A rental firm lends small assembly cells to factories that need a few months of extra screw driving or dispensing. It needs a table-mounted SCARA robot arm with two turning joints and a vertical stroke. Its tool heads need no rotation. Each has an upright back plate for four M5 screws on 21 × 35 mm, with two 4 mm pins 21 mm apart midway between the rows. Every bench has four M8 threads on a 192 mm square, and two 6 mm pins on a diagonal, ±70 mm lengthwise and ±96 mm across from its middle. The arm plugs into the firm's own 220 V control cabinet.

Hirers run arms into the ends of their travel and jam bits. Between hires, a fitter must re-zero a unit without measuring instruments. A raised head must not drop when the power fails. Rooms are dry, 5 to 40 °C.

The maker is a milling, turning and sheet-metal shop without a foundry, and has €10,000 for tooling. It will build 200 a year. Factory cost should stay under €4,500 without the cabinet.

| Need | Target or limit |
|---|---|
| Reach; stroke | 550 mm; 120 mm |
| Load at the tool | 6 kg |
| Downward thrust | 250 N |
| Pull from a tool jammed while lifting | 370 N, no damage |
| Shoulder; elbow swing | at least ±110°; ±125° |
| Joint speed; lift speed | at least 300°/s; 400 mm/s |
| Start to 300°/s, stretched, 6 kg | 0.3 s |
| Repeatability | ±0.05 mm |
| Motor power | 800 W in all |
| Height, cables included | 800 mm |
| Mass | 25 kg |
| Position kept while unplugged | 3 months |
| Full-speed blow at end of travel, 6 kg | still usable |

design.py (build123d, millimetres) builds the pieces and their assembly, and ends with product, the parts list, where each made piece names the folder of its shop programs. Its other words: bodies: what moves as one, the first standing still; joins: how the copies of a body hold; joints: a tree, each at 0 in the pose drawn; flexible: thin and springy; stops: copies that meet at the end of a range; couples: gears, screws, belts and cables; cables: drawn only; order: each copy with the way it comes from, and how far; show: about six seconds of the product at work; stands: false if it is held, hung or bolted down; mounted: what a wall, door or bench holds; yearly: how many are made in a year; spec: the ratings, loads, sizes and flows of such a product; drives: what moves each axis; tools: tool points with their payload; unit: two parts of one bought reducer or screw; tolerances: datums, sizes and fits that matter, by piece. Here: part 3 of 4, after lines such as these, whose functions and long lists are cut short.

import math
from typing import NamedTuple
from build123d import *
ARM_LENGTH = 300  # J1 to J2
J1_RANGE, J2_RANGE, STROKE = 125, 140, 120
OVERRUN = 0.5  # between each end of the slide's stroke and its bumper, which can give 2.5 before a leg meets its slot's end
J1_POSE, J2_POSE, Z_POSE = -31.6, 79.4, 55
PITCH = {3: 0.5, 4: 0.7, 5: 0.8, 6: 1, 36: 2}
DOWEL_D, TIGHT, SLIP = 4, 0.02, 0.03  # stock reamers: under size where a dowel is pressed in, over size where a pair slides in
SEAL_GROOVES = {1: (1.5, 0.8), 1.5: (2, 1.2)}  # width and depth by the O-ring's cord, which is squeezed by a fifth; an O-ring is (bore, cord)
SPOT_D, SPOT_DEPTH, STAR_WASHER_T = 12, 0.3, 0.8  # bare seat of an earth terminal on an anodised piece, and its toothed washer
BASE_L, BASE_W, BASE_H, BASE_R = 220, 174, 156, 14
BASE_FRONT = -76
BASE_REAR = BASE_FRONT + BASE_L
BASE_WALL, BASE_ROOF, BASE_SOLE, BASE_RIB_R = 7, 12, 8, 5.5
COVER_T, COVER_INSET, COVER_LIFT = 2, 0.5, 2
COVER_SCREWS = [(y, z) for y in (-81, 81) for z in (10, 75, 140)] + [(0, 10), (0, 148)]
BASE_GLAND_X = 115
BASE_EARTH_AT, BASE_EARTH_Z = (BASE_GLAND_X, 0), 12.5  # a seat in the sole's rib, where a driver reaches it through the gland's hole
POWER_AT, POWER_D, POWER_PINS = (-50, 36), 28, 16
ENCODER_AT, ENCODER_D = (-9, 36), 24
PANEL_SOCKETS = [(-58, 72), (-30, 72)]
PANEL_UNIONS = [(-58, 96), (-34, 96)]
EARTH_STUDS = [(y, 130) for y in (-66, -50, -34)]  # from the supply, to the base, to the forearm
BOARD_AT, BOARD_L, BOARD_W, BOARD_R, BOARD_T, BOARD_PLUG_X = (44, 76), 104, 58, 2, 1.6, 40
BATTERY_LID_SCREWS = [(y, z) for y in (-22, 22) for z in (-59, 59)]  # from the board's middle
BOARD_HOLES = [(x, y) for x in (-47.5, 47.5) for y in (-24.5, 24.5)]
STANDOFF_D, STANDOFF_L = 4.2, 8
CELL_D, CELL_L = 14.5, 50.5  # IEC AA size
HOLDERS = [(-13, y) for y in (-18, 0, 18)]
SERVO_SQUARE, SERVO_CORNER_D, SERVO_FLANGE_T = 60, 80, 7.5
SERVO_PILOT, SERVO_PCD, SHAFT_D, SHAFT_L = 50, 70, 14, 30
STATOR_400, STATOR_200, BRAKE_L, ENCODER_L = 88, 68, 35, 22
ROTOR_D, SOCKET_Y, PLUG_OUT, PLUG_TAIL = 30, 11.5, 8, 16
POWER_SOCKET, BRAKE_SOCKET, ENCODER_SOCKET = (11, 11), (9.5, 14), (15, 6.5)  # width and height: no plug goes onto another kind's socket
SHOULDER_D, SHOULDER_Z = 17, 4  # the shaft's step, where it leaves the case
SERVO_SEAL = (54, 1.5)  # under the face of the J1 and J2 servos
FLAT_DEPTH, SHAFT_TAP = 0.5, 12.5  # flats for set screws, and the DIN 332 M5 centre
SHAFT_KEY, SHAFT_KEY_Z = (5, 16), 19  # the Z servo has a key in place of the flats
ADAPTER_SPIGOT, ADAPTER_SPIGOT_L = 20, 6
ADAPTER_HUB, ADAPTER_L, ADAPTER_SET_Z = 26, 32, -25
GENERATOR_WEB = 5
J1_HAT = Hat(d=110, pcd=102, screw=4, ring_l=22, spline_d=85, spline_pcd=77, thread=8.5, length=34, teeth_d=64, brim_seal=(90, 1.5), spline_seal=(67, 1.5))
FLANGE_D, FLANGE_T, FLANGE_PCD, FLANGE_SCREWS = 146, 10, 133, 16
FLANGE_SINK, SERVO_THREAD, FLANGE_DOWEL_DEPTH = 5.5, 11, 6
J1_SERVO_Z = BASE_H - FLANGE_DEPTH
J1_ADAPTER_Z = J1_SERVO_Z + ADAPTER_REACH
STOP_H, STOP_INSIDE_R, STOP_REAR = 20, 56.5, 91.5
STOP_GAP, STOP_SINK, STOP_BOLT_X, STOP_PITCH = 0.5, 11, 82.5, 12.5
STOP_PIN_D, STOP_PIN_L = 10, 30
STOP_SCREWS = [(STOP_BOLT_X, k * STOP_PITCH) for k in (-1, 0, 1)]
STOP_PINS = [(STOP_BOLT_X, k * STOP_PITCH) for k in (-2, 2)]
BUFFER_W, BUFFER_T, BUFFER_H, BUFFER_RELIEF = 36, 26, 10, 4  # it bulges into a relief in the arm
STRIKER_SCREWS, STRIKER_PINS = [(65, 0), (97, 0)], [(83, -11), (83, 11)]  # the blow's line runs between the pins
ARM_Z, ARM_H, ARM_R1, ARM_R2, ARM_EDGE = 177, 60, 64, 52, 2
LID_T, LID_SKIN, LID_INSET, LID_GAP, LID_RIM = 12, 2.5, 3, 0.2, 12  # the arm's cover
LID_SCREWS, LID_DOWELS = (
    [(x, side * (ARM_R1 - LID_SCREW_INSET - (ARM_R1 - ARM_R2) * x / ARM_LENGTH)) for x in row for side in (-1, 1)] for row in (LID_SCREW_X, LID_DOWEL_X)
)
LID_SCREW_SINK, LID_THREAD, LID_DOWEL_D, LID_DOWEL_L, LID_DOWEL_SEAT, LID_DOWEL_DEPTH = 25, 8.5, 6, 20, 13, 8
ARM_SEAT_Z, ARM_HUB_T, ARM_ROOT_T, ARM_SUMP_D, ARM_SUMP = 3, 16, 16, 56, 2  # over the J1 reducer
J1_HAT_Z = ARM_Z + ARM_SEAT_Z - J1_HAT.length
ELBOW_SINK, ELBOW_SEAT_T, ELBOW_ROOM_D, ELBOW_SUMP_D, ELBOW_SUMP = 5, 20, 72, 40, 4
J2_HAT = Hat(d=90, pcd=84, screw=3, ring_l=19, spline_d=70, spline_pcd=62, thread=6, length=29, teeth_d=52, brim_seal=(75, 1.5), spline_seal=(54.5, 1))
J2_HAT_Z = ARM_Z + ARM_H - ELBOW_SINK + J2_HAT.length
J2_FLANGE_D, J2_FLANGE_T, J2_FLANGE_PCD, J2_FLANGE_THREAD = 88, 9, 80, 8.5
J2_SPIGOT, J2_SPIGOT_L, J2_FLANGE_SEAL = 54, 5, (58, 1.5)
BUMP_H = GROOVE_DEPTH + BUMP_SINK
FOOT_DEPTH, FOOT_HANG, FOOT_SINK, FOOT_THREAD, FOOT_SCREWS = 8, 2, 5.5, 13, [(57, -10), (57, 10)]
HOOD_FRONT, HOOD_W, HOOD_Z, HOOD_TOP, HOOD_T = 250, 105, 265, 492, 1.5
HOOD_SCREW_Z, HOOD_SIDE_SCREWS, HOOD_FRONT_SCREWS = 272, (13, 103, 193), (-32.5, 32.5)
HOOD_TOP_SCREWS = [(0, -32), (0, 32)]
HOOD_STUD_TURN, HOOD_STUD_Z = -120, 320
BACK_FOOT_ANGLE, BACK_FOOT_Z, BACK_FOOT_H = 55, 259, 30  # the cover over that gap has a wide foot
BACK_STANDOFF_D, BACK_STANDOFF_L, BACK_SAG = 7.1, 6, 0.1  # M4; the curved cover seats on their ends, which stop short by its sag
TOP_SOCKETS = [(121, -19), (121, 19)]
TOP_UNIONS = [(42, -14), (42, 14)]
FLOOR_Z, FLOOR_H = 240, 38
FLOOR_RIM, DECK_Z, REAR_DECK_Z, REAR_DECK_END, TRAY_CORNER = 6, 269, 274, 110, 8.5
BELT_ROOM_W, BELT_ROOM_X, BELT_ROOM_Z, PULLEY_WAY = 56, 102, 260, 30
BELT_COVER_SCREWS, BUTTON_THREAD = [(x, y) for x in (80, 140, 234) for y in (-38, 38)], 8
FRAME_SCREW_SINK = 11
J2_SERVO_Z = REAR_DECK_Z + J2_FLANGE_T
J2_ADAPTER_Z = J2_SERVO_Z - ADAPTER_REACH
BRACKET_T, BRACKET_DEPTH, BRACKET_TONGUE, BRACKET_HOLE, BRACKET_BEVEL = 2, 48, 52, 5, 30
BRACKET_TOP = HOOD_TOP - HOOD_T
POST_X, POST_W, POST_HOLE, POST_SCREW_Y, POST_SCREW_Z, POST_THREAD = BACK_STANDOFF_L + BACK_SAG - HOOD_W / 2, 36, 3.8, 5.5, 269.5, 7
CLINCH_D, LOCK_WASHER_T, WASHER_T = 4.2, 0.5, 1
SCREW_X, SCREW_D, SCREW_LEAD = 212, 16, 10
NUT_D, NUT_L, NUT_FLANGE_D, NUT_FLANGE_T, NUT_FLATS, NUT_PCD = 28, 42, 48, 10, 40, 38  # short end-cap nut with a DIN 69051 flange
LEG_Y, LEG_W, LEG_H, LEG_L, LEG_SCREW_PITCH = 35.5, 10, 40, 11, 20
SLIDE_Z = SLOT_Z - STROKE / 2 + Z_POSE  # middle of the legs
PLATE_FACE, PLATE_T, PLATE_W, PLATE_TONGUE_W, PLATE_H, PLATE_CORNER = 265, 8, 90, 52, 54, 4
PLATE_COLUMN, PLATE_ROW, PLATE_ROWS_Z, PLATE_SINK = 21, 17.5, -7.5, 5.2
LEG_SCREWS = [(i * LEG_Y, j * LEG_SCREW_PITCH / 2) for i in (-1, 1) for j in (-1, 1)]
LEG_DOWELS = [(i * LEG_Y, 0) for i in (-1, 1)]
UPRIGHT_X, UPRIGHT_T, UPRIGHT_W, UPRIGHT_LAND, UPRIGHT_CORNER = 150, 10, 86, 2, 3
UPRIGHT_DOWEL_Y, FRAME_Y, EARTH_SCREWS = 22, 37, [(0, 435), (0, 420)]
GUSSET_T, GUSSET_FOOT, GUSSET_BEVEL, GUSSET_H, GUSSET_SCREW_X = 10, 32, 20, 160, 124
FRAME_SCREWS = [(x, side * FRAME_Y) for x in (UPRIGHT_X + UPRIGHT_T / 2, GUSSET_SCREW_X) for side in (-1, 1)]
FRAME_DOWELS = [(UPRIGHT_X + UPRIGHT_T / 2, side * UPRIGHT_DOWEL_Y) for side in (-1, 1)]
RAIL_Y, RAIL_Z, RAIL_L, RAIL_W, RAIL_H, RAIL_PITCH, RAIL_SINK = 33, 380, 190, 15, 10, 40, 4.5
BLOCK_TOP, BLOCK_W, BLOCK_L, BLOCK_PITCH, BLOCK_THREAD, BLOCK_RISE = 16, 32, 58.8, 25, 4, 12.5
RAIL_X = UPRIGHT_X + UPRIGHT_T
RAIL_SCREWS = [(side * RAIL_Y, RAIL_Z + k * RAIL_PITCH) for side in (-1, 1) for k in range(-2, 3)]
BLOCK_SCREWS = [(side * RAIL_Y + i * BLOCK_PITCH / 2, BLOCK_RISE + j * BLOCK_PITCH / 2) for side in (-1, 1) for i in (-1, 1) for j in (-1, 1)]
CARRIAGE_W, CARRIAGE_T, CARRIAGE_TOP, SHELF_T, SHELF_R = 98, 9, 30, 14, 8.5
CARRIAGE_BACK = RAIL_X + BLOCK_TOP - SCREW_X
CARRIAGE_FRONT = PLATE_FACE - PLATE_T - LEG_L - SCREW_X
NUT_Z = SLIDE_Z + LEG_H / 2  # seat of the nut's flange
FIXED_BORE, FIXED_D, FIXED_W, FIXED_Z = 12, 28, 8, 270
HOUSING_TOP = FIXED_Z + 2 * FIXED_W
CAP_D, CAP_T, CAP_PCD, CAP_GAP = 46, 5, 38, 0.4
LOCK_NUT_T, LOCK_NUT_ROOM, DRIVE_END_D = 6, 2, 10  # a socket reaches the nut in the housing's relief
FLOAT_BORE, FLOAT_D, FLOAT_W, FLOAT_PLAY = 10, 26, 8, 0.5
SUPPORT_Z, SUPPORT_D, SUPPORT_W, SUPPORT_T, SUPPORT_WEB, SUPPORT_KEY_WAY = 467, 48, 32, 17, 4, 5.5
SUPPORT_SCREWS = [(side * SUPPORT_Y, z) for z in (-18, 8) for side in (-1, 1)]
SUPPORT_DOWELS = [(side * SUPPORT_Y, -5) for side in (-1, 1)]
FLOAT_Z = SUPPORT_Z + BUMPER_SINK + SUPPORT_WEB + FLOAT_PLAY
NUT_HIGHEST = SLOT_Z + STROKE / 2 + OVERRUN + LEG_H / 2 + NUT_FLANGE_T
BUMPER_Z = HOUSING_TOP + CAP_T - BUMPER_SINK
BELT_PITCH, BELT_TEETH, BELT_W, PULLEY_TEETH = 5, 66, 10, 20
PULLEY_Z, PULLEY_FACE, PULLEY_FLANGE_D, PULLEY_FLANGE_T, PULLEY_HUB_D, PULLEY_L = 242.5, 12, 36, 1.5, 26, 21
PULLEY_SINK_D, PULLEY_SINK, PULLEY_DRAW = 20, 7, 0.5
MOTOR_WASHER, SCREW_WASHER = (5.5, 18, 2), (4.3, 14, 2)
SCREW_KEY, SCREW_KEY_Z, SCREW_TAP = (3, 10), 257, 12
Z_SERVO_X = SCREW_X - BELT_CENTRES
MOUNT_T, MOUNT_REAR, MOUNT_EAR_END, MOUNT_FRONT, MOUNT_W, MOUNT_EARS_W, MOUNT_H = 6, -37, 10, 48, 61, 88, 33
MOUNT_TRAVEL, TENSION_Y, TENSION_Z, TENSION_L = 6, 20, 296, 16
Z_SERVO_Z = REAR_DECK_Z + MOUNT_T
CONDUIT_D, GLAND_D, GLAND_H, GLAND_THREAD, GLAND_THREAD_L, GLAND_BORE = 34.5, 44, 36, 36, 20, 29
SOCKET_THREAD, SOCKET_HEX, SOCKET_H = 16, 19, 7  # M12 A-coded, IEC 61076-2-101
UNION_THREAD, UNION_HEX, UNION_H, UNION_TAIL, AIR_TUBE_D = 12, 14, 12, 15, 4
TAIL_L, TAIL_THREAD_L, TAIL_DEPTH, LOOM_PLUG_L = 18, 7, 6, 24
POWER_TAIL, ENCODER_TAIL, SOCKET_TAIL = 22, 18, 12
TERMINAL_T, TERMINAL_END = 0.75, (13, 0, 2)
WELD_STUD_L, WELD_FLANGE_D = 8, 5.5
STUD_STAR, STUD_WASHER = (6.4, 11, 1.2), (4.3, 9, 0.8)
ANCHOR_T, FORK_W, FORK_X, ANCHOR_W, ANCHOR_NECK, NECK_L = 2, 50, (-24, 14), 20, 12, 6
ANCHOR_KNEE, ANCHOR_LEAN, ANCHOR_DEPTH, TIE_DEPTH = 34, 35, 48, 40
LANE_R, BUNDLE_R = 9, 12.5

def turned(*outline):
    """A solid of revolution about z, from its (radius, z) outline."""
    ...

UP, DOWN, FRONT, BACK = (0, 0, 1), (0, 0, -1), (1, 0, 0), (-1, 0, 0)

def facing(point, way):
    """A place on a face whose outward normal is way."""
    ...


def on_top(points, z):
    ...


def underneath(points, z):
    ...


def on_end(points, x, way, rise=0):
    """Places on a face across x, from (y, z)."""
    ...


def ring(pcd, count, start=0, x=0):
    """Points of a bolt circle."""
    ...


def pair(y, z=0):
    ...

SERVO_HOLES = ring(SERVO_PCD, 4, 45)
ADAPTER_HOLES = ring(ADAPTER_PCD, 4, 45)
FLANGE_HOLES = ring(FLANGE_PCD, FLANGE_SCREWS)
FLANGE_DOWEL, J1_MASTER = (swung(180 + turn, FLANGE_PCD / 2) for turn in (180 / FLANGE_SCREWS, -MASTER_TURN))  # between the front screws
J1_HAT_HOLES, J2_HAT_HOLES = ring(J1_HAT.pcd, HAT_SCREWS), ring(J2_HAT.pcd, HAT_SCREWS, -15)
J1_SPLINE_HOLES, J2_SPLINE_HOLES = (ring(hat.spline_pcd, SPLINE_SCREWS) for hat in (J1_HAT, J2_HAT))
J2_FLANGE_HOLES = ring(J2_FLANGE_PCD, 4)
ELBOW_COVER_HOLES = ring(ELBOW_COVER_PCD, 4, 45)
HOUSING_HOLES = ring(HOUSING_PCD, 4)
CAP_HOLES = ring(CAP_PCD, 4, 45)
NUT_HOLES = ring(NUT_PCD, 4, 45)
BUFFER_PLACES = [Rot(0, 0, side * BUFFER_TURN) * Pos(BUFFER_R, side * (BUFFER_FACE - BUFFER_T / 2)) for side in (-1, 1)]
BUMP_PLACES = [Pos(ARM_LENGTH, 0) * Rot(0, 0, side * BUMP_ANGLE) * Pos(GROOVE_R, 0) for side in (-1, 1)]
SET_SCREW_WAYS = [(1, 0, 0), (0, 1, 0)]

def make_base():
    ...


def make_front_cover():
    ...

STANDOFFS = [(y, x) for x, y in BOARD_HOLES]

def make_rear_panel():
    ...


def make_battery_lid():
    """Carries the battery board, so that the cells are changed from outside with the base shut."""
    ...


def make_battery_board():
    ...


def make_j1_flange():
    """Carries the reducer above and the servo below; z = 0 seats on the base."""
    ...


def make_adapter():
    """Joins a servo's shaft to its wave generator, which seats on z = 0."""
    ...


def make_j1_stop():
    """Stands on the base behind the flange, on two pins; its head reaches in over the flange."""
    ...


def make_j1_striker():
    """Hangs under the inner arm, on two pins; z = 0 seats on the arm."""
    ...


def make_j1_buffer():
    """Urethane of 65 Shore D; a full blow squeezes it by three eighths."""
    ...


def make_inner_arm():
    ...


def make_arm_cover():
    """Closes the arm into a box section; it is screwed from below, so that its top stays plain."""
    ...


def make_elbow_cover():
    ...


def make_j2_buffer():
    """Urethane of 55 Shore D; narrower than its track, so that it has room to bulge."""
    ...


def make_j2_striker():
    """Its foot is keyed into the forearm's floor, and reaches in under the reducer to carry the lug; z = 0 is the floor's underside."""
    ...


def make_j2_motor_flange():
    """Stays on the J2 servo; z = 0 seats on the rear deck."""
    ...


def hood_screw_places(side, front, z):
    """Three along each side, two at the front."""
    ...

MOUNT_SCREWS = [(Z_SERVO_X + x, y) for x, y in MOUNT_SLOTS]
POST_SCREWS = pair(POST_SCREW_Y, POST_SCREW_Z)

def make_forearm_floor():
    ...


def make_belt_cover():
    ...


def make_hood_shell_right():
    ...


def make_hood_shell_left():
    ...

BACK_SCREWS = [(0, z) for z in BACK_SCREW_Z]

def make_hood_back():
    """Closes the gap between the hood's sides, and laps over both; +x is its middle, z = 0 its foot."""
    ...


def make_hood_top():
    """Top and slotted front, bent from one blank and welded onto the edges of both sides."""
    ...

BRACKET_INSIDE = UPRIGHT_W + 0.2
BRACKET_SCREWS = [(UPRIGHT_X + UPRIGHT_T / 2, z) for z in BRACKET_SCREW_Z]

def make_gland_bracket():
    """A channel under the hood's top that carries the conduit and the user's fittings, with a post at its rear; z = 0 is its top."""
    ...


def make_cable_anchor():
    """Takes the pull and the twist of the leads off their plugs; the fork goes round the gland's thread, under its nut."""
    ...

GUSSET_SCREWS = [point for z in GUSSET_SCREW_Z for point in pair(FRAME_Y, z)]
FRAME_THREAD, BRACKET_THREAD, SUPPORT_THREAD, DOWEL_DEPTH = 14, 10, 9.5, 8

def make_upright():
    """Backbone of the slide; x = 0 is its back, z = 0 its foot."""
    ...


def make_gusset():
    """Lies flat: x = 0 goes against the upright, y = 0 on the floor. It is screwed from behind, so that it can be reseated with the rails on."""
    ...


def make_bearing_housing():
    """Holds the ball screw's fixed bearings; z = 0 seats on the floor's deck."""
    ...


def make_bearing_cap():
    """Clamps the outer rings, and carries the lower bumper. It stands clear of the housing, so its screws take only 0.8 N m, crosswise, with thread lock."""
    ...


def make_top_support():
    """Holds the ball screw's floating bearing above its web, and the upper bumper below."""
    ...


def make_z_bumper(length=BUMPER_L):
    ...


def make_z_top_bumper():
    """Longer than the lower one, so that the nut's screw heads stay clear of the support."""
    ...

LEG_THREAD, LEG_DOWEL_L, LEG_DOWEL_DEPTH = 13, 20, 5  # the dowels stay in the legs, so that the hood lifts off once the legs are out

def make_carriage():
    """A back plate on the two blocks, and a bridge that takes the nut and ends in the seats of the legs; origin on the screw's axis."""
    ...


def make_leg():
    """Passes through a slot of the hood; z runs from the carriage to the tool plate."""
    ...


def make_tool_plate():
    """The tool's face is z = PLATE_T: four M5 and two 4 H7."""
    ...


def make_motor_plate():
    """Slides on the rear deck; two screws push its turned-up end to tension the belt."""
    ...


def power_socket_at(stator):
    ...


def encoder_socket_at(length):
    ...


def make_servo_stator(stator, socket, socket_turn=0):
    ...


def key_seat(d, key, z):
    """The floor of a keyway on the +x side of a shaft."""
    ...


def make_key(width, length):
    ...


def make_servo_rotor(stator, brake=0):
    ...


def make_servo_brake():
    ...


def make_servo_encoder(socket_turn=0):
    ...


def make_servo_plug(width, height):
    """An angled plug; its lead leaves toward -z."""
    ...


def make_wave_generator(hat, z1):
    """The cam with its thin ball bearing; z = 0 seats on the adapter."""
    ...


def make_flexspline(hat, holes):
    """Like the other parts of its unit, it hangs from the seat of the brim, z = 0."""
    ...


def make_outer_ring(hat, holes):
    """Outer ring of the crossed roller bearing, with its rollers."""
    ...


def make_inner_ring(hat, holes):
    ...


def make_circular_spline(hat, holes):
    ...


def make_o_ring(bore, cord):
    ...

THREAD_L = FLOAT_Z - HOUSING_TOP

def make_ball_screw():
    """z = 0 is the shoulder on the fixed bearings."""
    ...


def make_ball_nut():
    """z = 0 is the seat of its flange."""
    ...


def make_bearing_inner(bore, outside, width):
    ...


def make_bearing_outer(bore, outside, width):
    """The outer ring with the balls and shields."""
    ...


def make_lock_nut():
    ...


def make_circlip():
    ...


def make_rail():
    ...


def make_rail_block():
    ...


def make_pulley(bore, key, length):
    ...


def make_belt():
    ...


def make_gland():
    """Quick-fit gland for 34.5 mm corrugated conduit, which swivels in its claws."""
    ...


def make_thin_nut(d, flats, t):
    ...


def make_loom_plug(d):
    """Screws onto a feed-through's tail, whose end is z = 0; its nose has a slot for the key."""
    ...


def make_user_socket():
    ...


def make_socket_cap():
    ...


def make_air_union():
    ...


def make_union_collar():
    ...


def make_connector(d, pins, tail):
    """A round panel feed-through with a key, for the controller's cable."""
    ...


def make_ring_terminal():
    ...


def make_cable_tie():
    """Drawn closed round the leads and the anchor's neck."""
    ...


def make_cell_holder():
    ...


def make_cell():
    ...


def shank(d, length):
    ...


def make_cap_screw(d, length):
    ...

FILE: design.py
def make_pan_screw(d, length):
    head, high = {3: (5.6, 2.4), 4: (8, 3.1)}[d]
    with BuildPart() as screw:
        add(turned(*shank(d, length), (head / 2, 0), (head / 2, high), (0, high)))
        fillet(screw.edges().filter_by(GeomType.CIRCLE).sort_by(Axis.Z)[-1], head / 4)
        with BuildSketch(Plane.XY.offset(high)):
            Rectangle(d, 0.7)
            Rectangle(0.7, d)
        extrude(amount=-head / 4, mode=Mode.SUBTRACT)
    return screw.part


def make_button_screw(length):
    with BuildPart() as screw:
        add(turned(*shank(3, length), (2.85, 0), (2.85, 0.3), (2.2, 1.1), (1.3, 1.65), (0, 1.65)))
        with BuildSketch(Plane.XY.offset(1.65)):
            RegularPolygon(1, 6, major_radius=False)
        extrude(amount=-1.1, mode=Mode.SUBTRACT)
    return screw.part


def make_set_screw(d, length):
    with BuildPart() as screw:
        add(turned(*shank(d, length), (0, 0)))
        with BuildSketch():
            RegularPolygon(d / 4, 6, major_radius=False)
        extrude(amount=-2, mode=Mode.SUBTRACT)
    return screw.part


def make_washer(bore, outside, t):
    return turned((bore / 2, 0), (outside / 2, 0), (outside / 2, t), (bore / 2, t))


def make_star_washer(bore, outside, t):
    with BuildPart() as washer:
        with BuildSketch():
            Circle(outside / 2)
            Circle(bore / 2, mode=Mode.SUBTRACT)
            with PolarLocations(outside / 2, 11):
                Rectangle(2, 0.5, mode=Mode.SUBTRACT)
        extrude(amount=t)
    return washer.part


def make_dowel(d, length):
    return turned((0, 0), (0.4 * d, 0), (d / 2, 0.1 * d), (d / 2, length - 0.1 * d), (0.4 * d, length), (0, length))


def make_standoff(d, barrel, length):
    return turned((d / 2, 0), (barrel / 2, 0), (barrel / 2, length), (d / 2, length))


def make_stud():
    return turned((0, 0), (2, 0), (2, 11.5), (1.5, 12), (0, 12))


def make_weld_stud():
    return turned((0, 0), (WELD_FLANGE_D / 2, 0), (WELD_FLANGE_D / 2, 1), (2, 1), (2, WELD_STUD_L - 0.5), (1.5, WELD_STUD_L), (0, WELD_STUD_L))


def make_clinch_nut():
    return turned((1.5, -0.9), (CLINCH_D / 2, -0.9), (CLINCH_D / 2, 0), (3.15, 0), (3.15, 1.5), (1.5, 1.5))


# ================================================================ places
def on_hood_wall(d):
    """Where a flat piece of that diameter seats on the hood's curved wall, on the earth stud's axis."""
    r = math.sqrt((HOOD_W / 2 - HOOD_T) ** 2 - (d / 2) ** 2)
    return FOREARM * Rot(0, 0, HOOD_STUD_TURN) * Plane((r, 0, HOOD_STUD_Z), x_dir=DOWN, z_dir=BACK).location


ARM = Rot(0, 0, 180 + J1_POSE)
FOREARM = ARM * Pos(ARM_LENGTH, 0, 0) * Rot(0, 0, J2_POSE)
ACROSS, FLIP, MESH = Plane.YZ.location, Rot(180, 0, 0), Rot(0, 0, 180 / PULLEY_TEETH)
PANEL_X = BASE_REAR + COVER_T
BATTERY_LID = Pos(PANEL_X, *BOARD_AT) * ACROSS
BOARD = Plane((PANEL_X + COVER_T - STANDOFF_L, *BOARD_AT), x_dir=UP, z_dir=BACK).location
GLANDS = [Pos(BASE_GLAND_X, 0, BASE_H), FOREARM * Pos(0, 0, BRACKET_TOP)]
ANCHORS = [gland * Pos(0, 0, -wall) for gland, wall in zip(GLANDS, (BASE_ROOF, BRACKET_T))]
# seats of the earth terminals: three studs on the panel, one on the hood, a screw in the base and two in the upright
PANEL_EARTHS = [Plane((BASE_REAR, y, z), x_dir=DOWN, z_dir=BACK).location for y, z in EARTH_STUDS]
HOOD_STUD, HOOD_STAR = on_hood_wall(WELD_FLANGE_D), on_hood_wall(STUD_STAR[1])
HOOD_EARTH = HOOD_STAR * Pos(0, 0, STUD_STAR[2] + STUD_WASHER[2])
BASE_EARTH = Pos(*BASE_EARTH_AT, BASE_EARTH_Z + STAR_WASHER_T) * Rot(0, 0, -90)
FRAME_EARTHS = [FOREARM * Plane((UPRIGHT_X + SPOT_DEPTH - STAR_WASHER_T, y, z), x_dir=(0, side, 0), z_dir=BACK).location for (y, z), side in zip(EARTH_SCREWS, (1, -1))]
EARTHS = [*PANEL_EARTHS, HOOD_EARTH, BASE_EARTH, *FRAME_EARTHS]
J1_SERVO, J1_ADAPTER, UNDER_ARM = Pos(0, 0, J1_SERVO_Z), Pos(0, 0, J1_ADAPTER_Z), ARM * Pos(0, 0, ARM_Z)
J2_SERVO, J2_ADAPTER = FOREARM * Pos(0, 0, J2_SERVO_Z) * FLIP, FOREARM * Pos(0, 0, J2_ADAPTER_Z) * FLIP
# each reducer's brim lies on the motor's side, and its circular spline on the inner arm
J1_BRIM, J1_SPLINE = Pos(0, 0, J1_HAT_Z) * FLIP, ARM * Pos(0, 0, J1_HAT_Z) * FLIP
J2_BRIM, J2_SPLINE, ELBOW = FOREARM * Pos(0, 0, J2_HAT_Z), ARM * Pos(ARM_LENGTH, 0, J2_HAT_Z), ARM * Pos(ARM_LENGTH, 0, ARM_Z)
J2_FLANGE = FOREARM * Pos(0, 0, REAR_DECK_Z)
Z_MOTOR = FOREARM * Pos(Z_SERVO_X, 0, 0)
Z_SERVO = Z_MOTOR * Pos(0, 0, Z_SERVO_Z) * Rot(0, 180, 0)
SPINDLE = FOREARM * Pos(SCREW_X, 0, 0)
PULLEYS = [axis * Pos(0, 0, PULLEY_Z) * MESH for axis in (Z_MOTOR, SPINDLE)]
PULLEY_SEATS = [pulley * Pos(0, 0, PULLEY_SINK) * FLIP for pulley in PULLEYS]
Z_ROTOR, BALL_SCREW_AT = Z_MOTOR * Pos(0, 0, Z_SERVO_Z) * MESH * FLIP, SPINDLE * Pos(0, 0, HOUSING_TOP) * MESH
KEYS = [Z_ROTOR * key_seat(SHAFT_D, SHAFT_KEY, SHAFT_KEY_Z), BALL_SCREW_AT * key_seat(DRIVE_END_D, SCREW_KEY, SCREW_KEY_Z - HOUSING_TOP)]

RAILS = [FOREARM * Plane((RAIL_X, y, 0), x_dir=UP, z_dir=FRONT).location for y in (-RAIL_Y, RAIL_Y)]
SOCKETS = on_end(PANEL_SOCKETS, PANEL_X, FRONT) + [FOREARM * p for p in on_top(TOP_SOCKETS, BRACKET_TOP)]
UNIONS = on_end(PANEL_UNIONS, PANEL_X, FRONT) + [FOREARM * p for p in on_top(TOP_UNIONS, BRACKET_TOP)]
POWER, ENCODER = on_end([POWER_AT, ENCODER_AT], PANEL_X, FRONT)
PLUGS = [
    J1_SERVO * power_socket_at(STATOR_400) * FLIP, J1_SERVO * encoder_socket_at(STATOR_400) * FLIP,
    J2_SERVO * power_socket_at(STATOR_200), J2_SERVO * encoder_socket_at(STATOR_200),
    Z_SERVO * power_socket_at(STATOR_200), Z_SERVO * encoder_socket_at(STATOR_200 + BRAKE_L),
]
BRACKET_SEATS = [FOREARM * facing((x, s * (BRACKET_INSIDE / 2 + BRACKET_T), z), (0, s, 0)) for s in (-1, 1) for x, z in BRACKET_SCREWS]
BACK_SEATS = [FOREARM * p for p in on_end(BACK_SCREWS, -HOOD_W / 2 - HOOD_T, BACK)]
BEHIND_PANEL = Pos(0, 0, -COVER_T) * FLIP  # where a fitting's nut bears
ON_TAIL = Pos(0, 0, -TAIL_L)
SET_SCREWS = [hub * facing(Vector(way) * (SHAFT_D / 2 - FLAT_DEPTH + 6) + (0, 0, ADAPTER_SET_Z), way) for hub in (J1_ADAPTER, J2_ADAPTER) for way in SET_SCREW_WAYS]


def in_groove(seal):
    """An O-ring's place, from the face that has its groove."""
    return Pos(0, 0, -SEAL_GROOVES[seal[1]][1] / 2)


if __name__ == "__main__":
    m3x12, m3x25, m3x35 = (make_cap_screw(3, n) for n in (12, 25, 35))
    m4x8, m4x12, m4x16, m4x30, m4x35, m4x40 = (make_cap_screw(4, n) for n in (8, 12, 16, 30, 35, 40))
    m5x12, m5x14, m5x16, m5x20, m5x25, m5x30 = (make_cap_screw(5, n) for n in (12, 14, 16, 20, 25, 30))
    m6x20, m6x25, set_screw, tension_screw = make_cap_screw(6, 20), make_cap_screw(6, 25), make_set_screw(4, 6), make_set_screw(4, TENSION_L)
    pan_screw, button_screw, lock_washer, washer = make_pan_screw(3, 6), make_button_screw(8), make_washer(4.3, 9, LOCK_WASHER_T), make_washer(5.3, 10, WASHER_T)
    stop_pin, short_dowel, long_dowel = make_dowel(STOP_PIN_D, STOP_PIN_L), make_dowel(DOWEL_D, 16), make_dowel(DOWEL_D, LEG_DOWEL_L)
    adapter, gusset, leg, j1_buffer, j2_buffer, anchor = make_adapter(), make_gusset(), make_leg(), make_j1_buffer(), make_j2_buffer(), make_cable_anchor()
    encoder, rail, block, star_washer, user_plug = make_servo_encoder(), make_rail(), make_rail_block(), make_star_washer(4.3, 8, STAR_WASHER_T), make_loom_plug(SOCKET_TAIL)
    power_plug, encoder_plug, back_standoff = make_servo_plug(*POWER_SOCKET), make_servo_plug(*ENCODER_SOCKET), make_standoff(4, BACK_STANDOFF_D, BACK_STANDOFF_L)
    fixed_inner, fixed_outer = make_bearing_inner(FIXED_BORE, FIXED_D, FIXED_W), make_bearing_outer(FIXED_BORE, FIXED_D, FIXED_W)
    gland, socket, socket_cap, union, collar = make_gland(), make_user_socket(), make_socket_cap(), make_air_union(), make_union_collar()
    socket_nut, union_nut, terminal = make_thin_nut(SOCKET_THREAD, 19, 2.8), make_thin_nut(UNION_THREAD, 15, 2.8), make_ring_terminal()
    standoff, clinch_nut, holder, cell = make_standoff(3, STANDOFF_D, STANDOFF_L), make_clinch_nut(), make_cell_holder(), make_cell()
    stud, earth_nut, gland_nut, tie = make_stud(), make_thin_nut(4, 7, 3.2), make_thin_nut(GLAND_THREAD, 44, 6), make_cable_tie()
    servo_seal, cover_dowel, back_screw = make_o_ring(*SERVO_SEAL), make_dowel(LID_DOWEL_D, LID_DOWEL_L), make_pan_screw(4, 8)

    assembly = Compound(children=[
        # base
        Location() * make_base(),  # Base-1
        Pos(BASE_FRONT - COVER_T, 0, 0) * ACROSS * make_front_cover(),  # Front cover-1
        Pos(BASE_REAR, 0, 0) * ACROSS * make_rear_panel(),  # Rear panel-1
        *[p * pan_screw for p in on_end(COVER_SCREWS, BASE_FRONT - COVER_T, BACK) + on_end(COVER_SCREWS, PANEL_X, FRONT)],  # Cover screw
        POWER * make_connector(POWER_D, POWER_PINS, POWER_TAIL),  # Power connector-1
        POWER * ON_TAIL * make_loom_plug(POWER_TAIL),  # Power loom plug-1
        POWER * BEHIND_PANEL * make_thin_nut(POWER_D, 32, 3.5),  # Power connector nut-1
        ENCODER * make_connector(ENCODER_D, 17, ENCODER_TAIL),  # Encoder connector-1
        ENCODER * ON_TAIL * make_loom_plug(ENCODER_TAIL),  # Encoder loom plug-1
        ENCODER * BEHIND_PANEL * make_thin_nut(ENCODER_D, 28, 3.5),  # Encoder connector nut-1
        *[p * Pos(0, 0, -COVER_T) * stud for p in PANEL_EARTHS],  # Earth stud
        *[p * terminal for p in EARTHS],  # Earth terminal
        *[p * Pos(0, 0, -STAR_WASHER_T) * star_washer for p in EARTHS[4:]],  # Earth toothed washer
        *[p * Pos(0, 0, TERMINAL_T) * lock_washer for p in EARTHS],  # Earth lock washer
        *[p * Pos(0, 0, TERMINAL_T + LOCK_WASHER_T) * earth_nut for p in EARTHS[:4]],  # Earth nut
        *[p * Pos(0, 0, TERMINAL_T + LOCK_WASHER_T) * m4x8 for p in EARTHS[4:]],  # Earth screw
        BATTERY_LID * make_battery_lid(),  # Battery lid-1
        *[BATTERY_LID * p * clinch_nut for p in underneath(BATTERY_LID_SCREWS, -COVER_T)],  # Battery lid nut
        *[BATTERY_LID * p * pan_screw for p in on_top(BATTERY_LID_SCREWS, COVER_T)],  # Battery lid screw
        *[BATTERY_LID * p * standoff for p in underneath(STANDOFFS, COVER_T)],  # Standoff
        BOARD * make_battery_board(),  # Battery board-1
        *[BOARD * p * pan_screw for p in on_top(BOARD_HOLES, BOARD_T)],  # Board screw
        *[BOARD * p * holder for p in on_top(HOLDERS, BOARD_T)],  # Cell holder
        *[BOARD * facing((x + CELL_L / 2, y, BOARD_T + 1 + CELL_D / 2), BACK) * cell for x, y in HOLDERS],  # Encoder cell
        # J1
        Pos(0, 0, BASE_H) * make_j1_flange(),  # J1 flange-1
        *[p * m5x16 for p in on_top(FLANGE_HOLES, BASE_H + FLANGE_T - FLANGE_SINK)],  # Flange screw
        facing((*FLANGE_DOWEL, BASE_H + FLANGE_DOWEL_DEPTH), DOWN) * short_dowel,  # Flange dowel-1
        J1_SERVO * make_servo_stator(STATOR_400, POWER_SOCKET, 180),  # J1 servo stator-1
        J1_SERVO * make_servo_rotor(STATOR_400),  # J1 servo rotor-1
        J1_SERVO * Pos(0, 0, -STATOR_400) * make_servo_encoder(180),  # J1 servo encoder-1
        *[servo * p * m5x16 for servo in (J1_SERVO, J2_SERVO) for p in underneath(SERVO_HOLES, -SERVO_FLANGE_T)],  # Servo screw
        *[servo * FLIP * in_groove(SERVO_SEAL) * servo_seal for servo in (J1_SERVO, J2_SERVO)],  # Servo O-ring
        *[p * adapter for p in (J1_ADAPTER, J2_ADAPTER)],  # Adapter
        *[p * Pos(0, 0, ADAPTER_SPIGOT_L) * m5x25 for p in (J1_ADAPTER, J2_ADAPTER)],  # Shaft end screw
        *[p * set_screw for p in SET_SCREWS],  # Set screw
        J1_ADAPTER * make_wave_generator(J1_HAT, 12),  # J1 wave generator-1
        *[hub * p * m3x12 for hub in (J1_ADAPTER, J2_ADAPTER) for p in on_top(ADAPTER_HOLES, GENERATOR_WEB)],  # Wave generator screw
        J1_SPLINE * make_circular_spline(J1_HAT, J1_SPLINE_HOLES),  # J1 circular spline-1
        J1_SPLINE * make_inner_ring(J1_HAT, J1_SPLINE_HOLES),  # J1 crossed roller inner ring-1
        J1_BRIM * make_outer_ring(J1_HAT, J1_HAT_HOLES),  # J1 crossed roller outer ring-1
        J1_BRIM * make_flexspline(J1_HAT, J1_HAT_HOLES),  # J1 flexspline-1
        J1_SPLINE * Pos(0, 0, -J1_HAT.length) * in_groove(J1_HAT.spline_seal) * make_o_ring(*J1_HAT.spline_seal),  # J1 spline O-ring-1
        J1_BRIM * FLIP * in_groove(J1_HAT.brim_seal) * make_o_ring(*J1_HAT.brim_seal),  # J1 brim O-ring-1
        *[J1_BRIM * p * m4x30 for p in underneath(J1_HAT_HOLES, -J1_HAT.ring_l)],  # J1 reducer screw
        Pos(0, 0, BASE_H) * make_j1_stop(),  # J1 stop-1
        *[p * m6x20 for p in on_top(STOP_SCREWS, BASE_H + STOP_H - STOP_SINK)],  # J1 stop screw
        *[p * stop_pin for p in on_top(STOP_PINS, BASE_H - BASE_ROOF) + [UNDER_ARM * p for p in on_top(STRIKER_PINS, -BUFFER_H)]],  # J1 stop pin
        # inner arm
        UNDER_ARM * make_inner_arm(),  # Inner arm-1
        *[UNDER_ARM * p * m4x35 for p in on_top(J1_SPLINE_HOLES, ARM_SEAT_Z + ARM_HUB_T)],  # Arm screw
        UNDER_ARM * make_j1_striker(),  # J1 striker-1
        *[UNDER_ARM * p * j1_buffer for p in BUFFER_PLACES],  # J1 buffer
        *[UNDER_ARM * p * m6x25 for p in on_top(STRIKER_SCREWS, ARM_ROOT_T)],  # J1 striker screw
        ARM * Pos(0, 0, ARM_Z + ARM_H - LID_T) * make_arm_cover(),  # Arm cover-1
        *[ARM * p * m5x30 for p in underneath(LID_SCREWS, ARM_Z + LID_SCREW_SINK)],  # Arm cover screw
        *[UNDER_ARM * p * cover_dowel for p in on_top(LID_DOWELS, ARM_H - LID_T - LID_DOWEL_SEAT)],  # Arm cover dowel
        *[UNDER_ARM * p * Pos(0, 0, ARM_H - BUMP_H) * j2_buffer for p in BUMP_PLACES],  # J2 buffer
        ELBOW * make_elbow_cover(),  # Elbow cover-1
        *[ELBOW * p * button_screw for p in underneath(ELBOW_COVER_HOLES, 0)],  # Elbow cover screw
        # J2
        J2_SPLINE * make_circular_spline(J2_HAT, J2_SPLINE_HOLES),  # J2 circular spline-1
        J2_SPLINE * make_inner_ring(J2_HAT, J2_SPLINE_HOLES),  # J2 crossed roller inner ring-1
        J2_BRIM * make_outer_ring(J2_HAT, J2_HAT_HOLES),  # J2 crossed roller outer ring-1
        J2_BRIM * make_flexspline(J2_HAT, J2_HAT_HOLES),  # J2 flexspline-1
        J2_ADAPTER * make_wave_generator(J2_HAT, 11),  # J2 wave generator-1
        J2_SPLINE * Pos(0, 0, -J2_HAT.length) * in_groove(J2_HAT.spline_seal) * make_o_ring(*J2_HAT.spline_seal),  # J2 spline O-ring-1
        J2_BRIM * FLIP * in_groove(J2_HAT.brim_seal) * make_o_ring(*J2_HAT.brim_seal),  # J2 brim O-ring-1
        *[J2_SPLINE * p * m3x35 for p in underneath(J2_SPLINE_HOLES, -J2_HAT.length - ELBOW_SEAT_T)],  # J2 spline screw
        *[J2_BRIM * p * m3x25 for p in underneath(J2_HAT_HOLES, -J2_HAT.ring_l)],  # J2 reducer screw
        FOREARM * Pos(0, 0, FLOOR_Z) * make_j2_striker(),  # J2 striker-1
        *[FOREARM * p * m5x16 for p in underneath(FOOT_SCREWS, FLOOR_Z - FOOT_HANG + FOOT_SINK)],  # Striker screw
        J2_FLANGE * make_j2_motor_flange(),  # J2 motor flange-1
        J2_FLANGE * in_groove(J2_FLANGE_SEAL) * make_o_ring(*J2_FLANGE_SEAL),  # J2 flange O-ring-1
        *[J2_FLANGE * p * m4x16 for p in on_top(J2_FLANGE_HOLES, J2_FLANGE_T)],  # J2 flange screw
        J2_SERVO * make_servo_stator(STATOR_200, POWER_SOCKET),  # J2 servo stator-1
        J2_SERVO * make_servo_rotor(STATOR_200),  # J2 servo rotor-1
        J2_SERVO * Pos(0, 0, -STATOR_200) * encoder,  # J2 servo encoder-1
        # forearm
        FOREARM * Pos(0, 0, FLOOR_Z) * make_forearm_floor(),  # Forearm floor-1
        FOREARM * Pos(0, 0, FLOOR_Z) * make_belt_cover(),  # Belt cover-1
        *[FOREARM * p * button_screw for p in underneath(BELT_COVER_SCREWS, FLOOR_Z)],  # Belt cover screw
        FOREARM * Pos(UPRIGHT_X, 0, DECK_Z) * make_upright(),  # Upright-1
        *[FOREARM * Pos(UPRIGHT_X, y, DECK_Z) * Plane.XZ.location * gusset for y in (-FRAME_Y, FRAME_Y)],  # Gusset
        *[FOREARM * p * m4x40 for p in on_end(GUSSET_SCREWS, UPRIGHT_X - GUSSET_FOOT, BACK)],  # Gusset screw
        *[FOREARM * p * m5x30 for p in underneath(FRAME_SCREWS, FLOOR_Z + FRAME_SCREW_SINK)],  # Frame screw
        *[FOREARM * p * short_dowel for p in underneath(FRAME_DOWELS, DECK_Z + DOWEL_DEPTH)],  # Frame dowel
        # Z guide
        *[p * Pos(RAIL_Z, 0, 0) * rail for p in RAILS],  # Rail
        *[p * Pos(SLIDE_Z + BLOCK_RISE, 0, 0) * block for p in RAILS],  # Rail block
        *[FOREARM * p * m3x12 for p in on_end(RAIL_SCREWS, RAIL_X + RAIL_H - RAIL_SINK, FRONT)],  # Rail screw
        SPINDLE * Pos(0, 0, SLIDE_Z) * make_carriage(),  # Carriage-1
        *[SPINDLE * p * m3x12 for p in on_end(BLOCK_SCREWS, CARRIAGE_BACK + CARRIAGE_T, FRONT, SLIDE_Z)],  # Block screw
        *[SPINDLE * Pos(CARRIAGE_FRONT, y, SLIDE_Z) * ACROSS * leg for y in (-LEG_Y, LEG_Y)],  # Leg
        *[SPINDLE * p * long_dowel for p in on_end(LEG_DOWELS, CARRIAGE_FRONT + (LEG_L - LEG_DOWEL_L) / 2, FRONT, SLIDE_Z)],  # Leg dowel
        FOREARM * Pos(PLATE_FACE - PLATE_T, 0, SLIDE_Z) * ACROSS * make_tool_plate(),  # Tool plate-1
        *[FOREARM * p * m5x25 for p in on_end(LEG_SCREWS, PLATE_FACE - PLATE_SINK, FRONT, SLIDE_Z)],  # Tool plate screw
        # Z drive
        BALL_SCREW_AT * make_ball_screw(),  # Ball screw-1
        SPINDLE * Pos(0, 0, NUT_Z) * make_ball_nut(),  # Ball nut-1
        *[SPINDLE * p * m5x20 for p in on_top(NUT_HOLES, NUT_Z + NUT_FLANGE_T)],  # Ball nut screw
        SPINDLE * Pos(0, 0, DECK_Z) * make_bearing_housing(),  # Bearing housing-1
        *[SPINDLE * p * m4x16 for p in underneath(HOUSING_HOLES, BELT_ROOM_Z)],  # Housing screw
        *[SPINDLE * Pos(0, 0, z) * fixed_inner for z in (FIXED_Z, FIXED_Z + FIXED_W)],  # Fixed bearing inner ring
        *[SPINDLE * Pos(0, 0, z) * fixed_outer for z in (FIXED_Z, FIXED_Z + FIXED_W)],  # Fixed bearing outer ring
        SPINDLE * Pos(0, 0, HOUSING_TOP) * make_bearing_cap(),  # Bearing cap-1
        *[SPINDLE * p * m3x12 for p in on_top(CAP_HOLES, HOUSING_TOP + CAP_T)],  # Bearing cap screw
        SPINDLE * Pos(0, 0, FIXED_Z - LOCK_NUT_T) * make_lock_nut(),  # Lock nut-1
        SPINDLE * Pos(0, 0, SUPPORT_Z) * make_top_support(),  # Top support-1
        *[FOREARM * p * m5x20 for p in on_end(SUPPORT_SCREWS, UPRIGHT_X, BACK, SUPPORT_Z)],  # Top support screw
        *[FOREARM * p * long_dowel for p in on_end(SUPPORT_DOWELS, UPRIGHT_X, FRONT, SUPPORT_Z)],  # Top support dowel
        SPINDLE * Pos(0, 0, FLOAT_Z) * make_bearing_inner(FLOAT_BORE, FLOAT_D, FLOAT_W),  # Top bearing inner ring-1
        SPINDLE * Pos(0, 0, FLOAT_Z) * make_bearing_outer(FLOAT_BORE, FLOAT_D, FLOAT_W),  # Top bearing outer ring-1
        SPINDLE * Pos(0, 0, FLOAT_Z + FLOAT_W) * make_circlip(),  # Circlip-1
        SPINDLE * Pos(0, 0, BUMPER_Z) * make_z_bumper(),  # Z bumper-1
        SPINDLE * Pos(0, 0, NUT_HIGHEST) * make_z_top_bumper(),  # Z top bumper-1
        Z_MOTOR * Pos(0, 0, REAR_DECK_Z) * make_motor_plate(),  # Motor plate-1
        *[FOREARM * p * washer for p in on_top(MOUNT_SCREWS, Z_SERVO_Z)],  # Motor plate washer
        *[FOREARM * p * m5x16 for p in on_top(MOUNT_SCREWS, Z_SERVO_Z + WASHER_T)],  # Motor plate screw
        *[FOREARM * p * tension_screw for p in on_end(pair(TENSION_Y, TENSION_Z), Z_SERVO_X + MOUNT_FRONT + TENSION_L, FRONT)],  # Tension screw
        Z_SERVO * make_servo_stator(STATOR_200, BRAKE_SOCKET),  # Z servo stator-1
        Z_ROTOR * make_servo_rotor(STATOR_200, BRAKE_L),  # Z servo rotor-1
        Z_SERVO * Pos(0, 0, -STATOR_200) * make_servo_brake(),  # Z servo brake-1
        Z_SERVO * Pos(0, 0, -STATOR_200 - BRAKE_L) * encoder,  # Z servo encoder-1
        *[Z_SERVO * p * washer for p in underneath(SERVO_HOLES, -SERVO_FLANGE_T)],  # Z servo washer
        *[Z_SERVO * p * m5x14 for p in underneath(SERVO_HOLES, -SERVO_FLANGE_T - WASHER_T)],  # Z servo screw
        PULLEYS[0] * make_pulley(SHAFT_D, SHAFT_KEY, Z_SERVO_Z - SHOULDER_Z - PULLEY_Z),  # Motor pulley-1
        KEYS[0] * make_key(*SHAFT_KEY),  # Motor key-1
        PULLEY_SEATS[0] * make_washer(*MOTOR_WASHER),  # Motor end washer-1
        PULLEY_SEATS[0] * Pos(0, 0, MOTOR_WASHER[2]) * m5x12,  # Motor end screw-1
        PULLEYS[1] * make_pulley(DRIVE_END_D, SCREW_KEY, PULLEY_L),  # Screw pulley-1
        KEYS[1] * make_key(*SCREW_KEY),  # Ball screw key-1
        PULLEY_SEATS[1] * make_washer(*SCREW_WASHER),  # Ball screw end washer-1
        PULLEY_SEATS[1] * Pos(0, 0, SCREW_WASHER[2]) * m4x12,  # Ball screw end screw-1
        Z_MOTOR * Pos(0, 0, PULLEY_Z + PULLEY_FLANGE_T + PULLEY_FACE / 2) * make_belt(),  # Timing belt-1
        *[p * power_plug for p in (PLUGS[0], PLUGS[2])],  # Servo power plug
        PLUGS[4] * make_servo_plug(*BRAKE_SOCKET),  # Servo power and brake plug-1
        *[p * encoder_plug for p in PLUGS[1::2]],  # Servo encoder plug
        # hood and fittings
        FOREARM * Pos(0, 0, BRACKET_TOP) * make_gland_bracket(),  # Gland bracket-1
        *[p * lock_washer for p in BRACKET_SEATS],  # Bracket lock washer
        *[p * Pos(0, 0, LOCK_WASHER_T) * m4x8 for p in BRACKET_SEATS],  # Bracket screw
        *[FOREARM * p * button_screw for p in on_end(POST_SCREWS, POST_X - BRACKET_T, BACK)],  # Post screw
        *[FOREARM * p * back_standoff for p in on_end(BACK_SCREWS, POST_X, BACK)],  # Hood back standoff
        *[FOREARM * p * clinch_nut for p in underneath(HOOD_TOP_SCREWS, BRACKET_TOP - BRACKET_T)],  # Clinch nut
        *[p * gland for p in GLANDS],  # Conduit gland
        *[p * anchor for p in ANCHORS],  # Cable anchor
        *[p * Pos(0, 0, -ANCHOR_T) * FLIP * gland_nut for p in ANCHORS],  # Gland nut
        *[p * Pos(0, 0, -TIE_DEPTH) * tie for p in ANCHORS],  # Cable tie
        *[p * socket for p in SOCKETS],  # User socket
        *[p * BEHIND_PANEL * socket_nut for p in SOCKETS],  # Socket nut
        *[p * ON_TAIL * user_plug for p in SOCKETS],  # User loom plug
        *[p * Pos(0, 0, SOCKET_H) * socket_cap for p in SOCKETS[2:]],  # Socket cap
        *[p * union for p in UNIONS],  # Air union
        *[p * end * collar for p in UNIONS for end in (Pos(0, 0, UNION_H), Pos(0, 0, -UNION_TAIL) * FLIP)],  # Union collar
        *[p * BEHIND_PANEL * union_nut for p in UNIONS],  # Union nut
        FOREARM * Pos(0, 0, HOOD_Z) * make_hood_shell_right(),  # Hood shell right-1
        FOREARM * Pos(0, 0, HOOD_Z) * make_hood_shell_left(),  # Hood shell left-1

        FOREARM * Pos(0, 0, BACK_FOOT_Z) * Rot(0, 0, 180) * make_hood_back(),  # Hood back-1
        FOREARM * Pos(0, 0, HOOD_Z) * make_hood_top(),  # Hood top-1
        HOOD_STUD * make_weld_stud(),  # Hood earth stud-1
        HOOD_STAR * make_star_washer(*STUD_STAR),  # Hood earth toothed washer-1
        HOOD_STAR * Pos(0, 0, STUD_STAR[2]) * make_washer(*STUD_WASHER),  # Hood earth washer-1
        *[FOREARM * p * pan_screw for p in hood_screw_places(HOOD_W / 2, HOOD_FRONT, HOOD_SCREW_Z) + on_top(HOOD_TOP_SCREWS, HOOD_TOP)],  # Hood screw
        *[p * star_washer for p in BACK_SEATS],  # Hood back toothed washer
        *[p * Pos(0, 0, STAR_WASHER_T) * back_screw for p in BACK_SEATS],  # Hood back screw
    ])


# ================================================================ product
def at(place, *point):
    return [round(v, 3) for v in (place * Pos(*point)).position]


def way(place, direction):
    return [round(v, 4) for v in (place * Pos(*direction)).position - place.position]


def copies(name, last, first=1):
    return [f"{name}-{k}" for k in range(first, last + 1)]


def one(*names):
    return [f"{name}-1" for name in names]


def several(*rows):
    return [copy for row in rows for copy in copies(*row)]


def put(names, source, travel):
    return {"put": [names] if isinstance(names, str) else names, "from": list(source), "travel": travel}


def group(name, first, *steps):
    return {"group": name, "steps": [{"put": first}, *steps]}


def made(folder, material, finish):
    return {"folder": folder, "material": material, "finish": finish}


def bought(name, material, finish, grams, *threads):
    return {"bought": name, "material": material, "finish": finish, "grams": grams, **({"threads": list(threads)} if threads else {})}


def standard(name, finish="black steel"):
    return {"bought": name, "finish": finish}


def thread(male, d, pitch, z0, z1, x=0, y=0):
    return {"male": male, "d": d, "pitch": pitch, "from": [x, y, z0], "to": [x, y, z1]}


def tail_thread(d):
    return thread(True, d, 1, -TAIL_L, TAIL_THREAD_L - TAIL_L)


def loom_plug(name, d, grams):
    return bought(name, "PA6", "black plastic", grams, thread(False, d, 1, 0, TAIL_THREAD_L - 1))


def spline_threads(hat, holes):
    return [thread(False, hat.screw, PITCH[hat.screw], -hat.ring_l, hat.thread - hat.ring_l, *p) for p in holes]


def o_ring(seal):
    return standard("ORING {}x{}".format(*seal), "black rubber")


def dowel_positions(points):
    return [{"at": list(point), "position": 0.03} for point in points]


def set_screw_steps(first):
    return [put(f"Set screw-{k}", way(SET_SCREWS[k - 1], UP), 15) for k in (first, first + 1)]


def earth_steps(k, fastener, *under):
    return [put(copy, way(EARTHS[k - 1], UP), 15) for copy in (*under, f"Earth terminal-{k}", f"Earth lock washer-{k}", fastener)]


def tie_step(k):
    return {"put": [f"Cable tie-{k}"], "in_place": "tied"}


def fitting_steps(first, outward):
    """Two user sockets and two air unions go through a panel, and take their nuts."""
    inward, last = [-v for v in outward], first + 1
    return [
        put(copies("User socket", last, first), outward, 25), put(copies("Socket nut", last, first), inward, 25),
        *[put([f"Air union-{k}", *copies("Union collar", 2 * k, 2 * k - 1)], outward, 25) for k in (first, last)], put(copies("Union nut", last, first), inward, 25),
    ]


# the conduit's arch, as (body, distance from the base's gland toward J2, height, slope)
CONDUIT_FOOT = Vector(BASE_GLAND_X, 0, 0)
CONDUIT_SPAN = FOREARM.position - CONDUIT_FOOT
ARCH = [
    ("base", 0, BASE_H + GLAND_H + 5, 90), ("base", 10, 394, 78), ("inner arm", 90, 554, 48), ("inner arm", 255, 640, 0), ("inner arm", 372, 588, -55),
    ("inner arm", CONDUIT_SPAN.length, BRACKET_TOP + GLAND_H - 5, -90),
]
CONDUIT = [("base", 0, BASE_H + 14, 90), *ARCH, ("forearm", CONDUIT_SPAN.length, BRACKET_TOP + 14, -90)]


def in_conduit(body, along, z, slope, lane=None):
    """A point on the conduit's axis, or in one of the nine lanes round it."""
    level, a = CONDUIT_SPAN.normalized(), math.radians(slope)
    heading = level * math.cos(a) + Vector(UP) * math.sin(a)
    point = CONDUIT_FOOT + level * along + (0, 0, z)
    if lane is not None:
        across, b = Vector(UP).cross(level), math.radians(40 * lane)
        point += (heading.cross(across) * math.cos(b) + across * math.sin(b)) * LANE_R
    return [body, [round(v, 2) for v in point], [round(v, 4) for v in heading]]


def on(body, place, point, direction):
    return [body, at(place, *point), way(place, direction)]


def from_pin(connector, k, count):
    return on("base", connector * ON_TAIL, (*ring(10, count)[k], -LOOM_PLUG_L), DOWN)


def into_plug(body, k):
    return on(body, PLUGS[k], (PLUG_OUT, 0, -PLUG_TAIL), UP)


def between(start, points, end, place=Location()):
    """A run of cable; at each of its points it heads from the one before to the one after."""
    points = [start[1], *[at(place, *point) for point in points], end[1]]
    return [start, *[[start[0], b, [round(v, 4) for v in (Vector(c) - Vector(a)).normalized()]] for a, b, c in zip(points, points[1:], points[2:])], end]


def cable(d, finish, *through):
    return {"d": d, "finish": finish, "through": list(through)}


def lead(start, in_base, lane, in_hood, end):
    """From the rear panel in a loop to the base's anchor, through the conduit, and from the forearm's anchor to its end."""
    lower = [("base", 0, BASE_H - BASE_ROOF - z, 90) for z in (TIE_DEPTH, 0)]
    upper = [("forearm", CONDUIT_SPAN.length, BRACKET_TOP - BRACKET_T - z, -90) for z in (0, TIE_DEPTH)]
    first, *arch, last = [in_conduit(*row, lane) for row in (*lower, *ARCH, *upper)]
    return [*between(start, in_base, first), *arch, *between(last, in_hood, end, FOREARM)]


def user_lead(k, in_base, lane, in_hood):
    start, end = on("base", SOCKETS[k] * ON_TAIL, (0, 0, -LOOM_PLUG_L), DOWN), on("forearm", SOCKETS[k + 2] * ON_TAIL, (0, 0, -LOOM_PLUG_L), UP)
    return cable(5, "grey rubber", *lead(start, in_base, lane, in_hood, end))


def air_line(k, in_base, lane, in_hood):
    start, end = ([on(body, union, (0, 0, -UNION_TAIL - gap), heading) for gap in (0, 3)] for body, union, heading in (("base", UNIONS[k], DOWN), ("forearm", UNIONS[k + 2], UP)))
    return cable(AIR_TUBE_D, "blue plastic", start[0], *lead(start[1], in_base, lane, in_hood, end[1]), end[0])


def earth_end(body, seat, heading):
    return on(body, seat, TERMINAL_END, heading)


def battery_lead(k, pin, loop):
    """Slack enough for the lid and its board to come out of their hatch."""
    body, point, _ = from_pin(ENCODER, pin, 6)
    return cable(2, "red plastic", *between(on(body, BOARD, (BOARD_PLUG_X, HOLDERS[k][1], BOARD_T), UP), loop, [body, point, FRONT]))


ALUMINIUM, SATIN, WHITE = "aluminium 6061-T6", "aluminium", "#f1f0ea paint"
J1_MOTOR = "AC servo motor 400 W, 220 V, 1.27 N m, 3000 rpm, 60 mm flange, with oil seal and 17-bit absolute encoder"
J2_MOTOR = "AC servo motor 200 W, 220 V, 0.64 N m, 3000 rpm, 60 mm flange, with oil seal and 17-bit absolute encoder"
Z_MOTOR_NAME = "AC servo motor 200 W, 220 V, 0.64 N m, 3000 rpm, 60 mm flange, with 17-bit absolute encoder and 24 V brake 1.3 N m"
J1_REDUCER = "strain wave reducer, hat unit 25, 50 to 1, 39 N m, with crossed roller bearing"
J2_REDUCER = "strain wave reducer, hat unit 20, 50 to 1, 25 N m, with crossed roller bearing"
BALL_SCREW = f"ball screw and short end-cap nut 16 x 10, nut {NUT_L} long, thread {THREAD_L:.0f} long, 7 kN"
PROFILE_RAIL = "profile rail and carriage miniature 15, long, 190 long, 6.37 kN"
FIXED_BEARING, AIR_UNION = "angular contact ball bearing 7001, 12 x 28 x 8, sealed, paired", "push-in bulkhead union M12x1, 4 mm tube, 10 bar"
GLAND = "quick-fit swivel gland M36x2, long thread, for corrugated conduit 34.5"
USER_SOCKET = "panel feed-through M12 A-coded, 8 pins, M16x1.5 body, 30 V 2 A"
SHAFT_THREAD = thread(False, 5, PITCH[5], SHAFT_L, SHAFT_L - SHAFT_TAP)
BLOCK_THREADS = [thread(False, 3, PITCH[3], BLOCK_TOP, BLOCK_TOP - BLOCK_THREAD, i * BLOCK_PITCH / 2, j * BLOCK_PITCH / 2) for i in (-1, 1) for j in (-1, 1)]
SERVO_PLUGS = ["Servo power plug-1", "Servo encoder plug-1", "Servo power plug-2", "Servo encoder plug-2", "Servo power and brake plug-1", "Servo encoder plug-3"]
AHEAD, ASTERN, LEFT, RIGHT = (way(FOREARM, d) for d in (FRONT, BACK, (0, 1, 0), (0, -1, 0)))
J1_ANGLES = [-J1_RANGE - J1_POSE, J1_RANGE - J1_POSE]
J2_ANGLES = [-J2_RANGE - J2_POSE, J2_RANGE - J2_POSE]
Z_ENDS = [-OVERRUN - Z_POSE, STROKE + OVERRUN - Z_POSE]

product = {
    "name": "Three-axis SCARA robot arm",
    "yearly": 200,
    "pieces": {
        "Base": made("base", "aluminium 6063-T6", SATIN),
        "Front cover": made("front_cover", "aluminium 5052-H32", "#6b767c paint"),
        "Rear panel": made("rear_panel", "steel DC01", "zinc steel"),
        "Battery lid": made("battery_lid", "steel DC01", "zinc steel"),
        "Battery board": made("battery_board", "FR4", "green plastic"),
        "J1 flange": made("j1_flange", ALUMINIUM, SATIN),
        "Adapter": made("adapter", "steel C45", "blackened steel"),
        "J1 stop": made("j1_stop", "steel C45", "blackened steel"),
        "J1 striker": made("j1_striker", "steel C45", "blackened steel"),
        "J1 buffer": made("j1_buffer", "TPU", "black plastic"),
        "Inner arm": made("inner_arm", ALUMINIUM, SATIN),
        "Arm cover": made("arm_cover", ALUMINIUM, SATIN),
        "Elbow cover": made("elbow_cover", "aluminium 5052-H32", SATIN),
        "J2 buffer": made("j2_buffer", "TPU", "#c9b441 plastic"),
        "J2 striker": made("j2_striker", "steel C45", "blackened steel"),
        "J2 motor flange": made("j2_motor_flange", ALUMINIUM, SATIN),
        "Forearm floor": made("forearm_floor", ALUMINIUM, SATIN),
        "Belt cover": made("belt_cover", "aluminium 5052-H32", SATIN),
        "Upright": made("upright", ALUMINIUM, SATIN),
        "Gusset": made("gusset", ALUMINIUM, SATIN),
        "Carriage": made("carriage", ALUMINIUM, SATIN),
        "Leg": made("leg", ALUMINIUM, SATIN),
        "Tool plate": made("tool_plate", ALUMINIUM, SATIN),
        "Bearing housing": made("bearing_housing", "steel C45", "blackened steel"),
        "Bearing cap": made("bearing_cap", "steel C45", "blackened steel"),
        "Top support": made("top_support", ALUMINIUM, SATIN),
        "Z bumper": made("z_bumper", "TPU", "#c9b441 plastic"),
        "Z top bumper": made("z_top_bumper", "TPU", "#c9b441 plastic"),
        "Motor plate": made("motor_plate", "mild steel S235", "zinc steel"),
        "Gland bracket": made("gland_bracket", "aluminium 5052-H32", SATIN),
        "Cable anchor": made("cable_anchor", "steel DC01", "zinc steel"),
        "Hood shell right": made("hood_shell_right", "aluminium 5052-H32", WHITE),
        "Hood shell left": made("hood_shell_left", "aluminium 5052-H32", WHITE),
        "Hood back": made("hood_back", "aluminium 5052-H32", WHITE),
        "Hood top": made("hood_top", "aluminium 5052-H32", WHITE),
        # drives
        "J1 servo stator": bought(J1_MOTOR, "steel", "black paint", 960),
        "J1 servo rotor": bought(J1_MOTOR, "steel", "bright steel", 280, SHAFT_THREAD),
        "J1 servo encoder": bought(J1_MOTOR, "PA6-GF30", "black plastic", 60),
        "J2 servo stator": bought(J2_MOTOR, "steel", "black paint", 640),
        "J2 servo rotor": bought(J2_MOTOR, "steel", "bright steel", 200, SHAFT_THREAD),
        "J2 servo encoder": bought(J2_MOTOR, "PA6-GF30", "black plastic", 60),
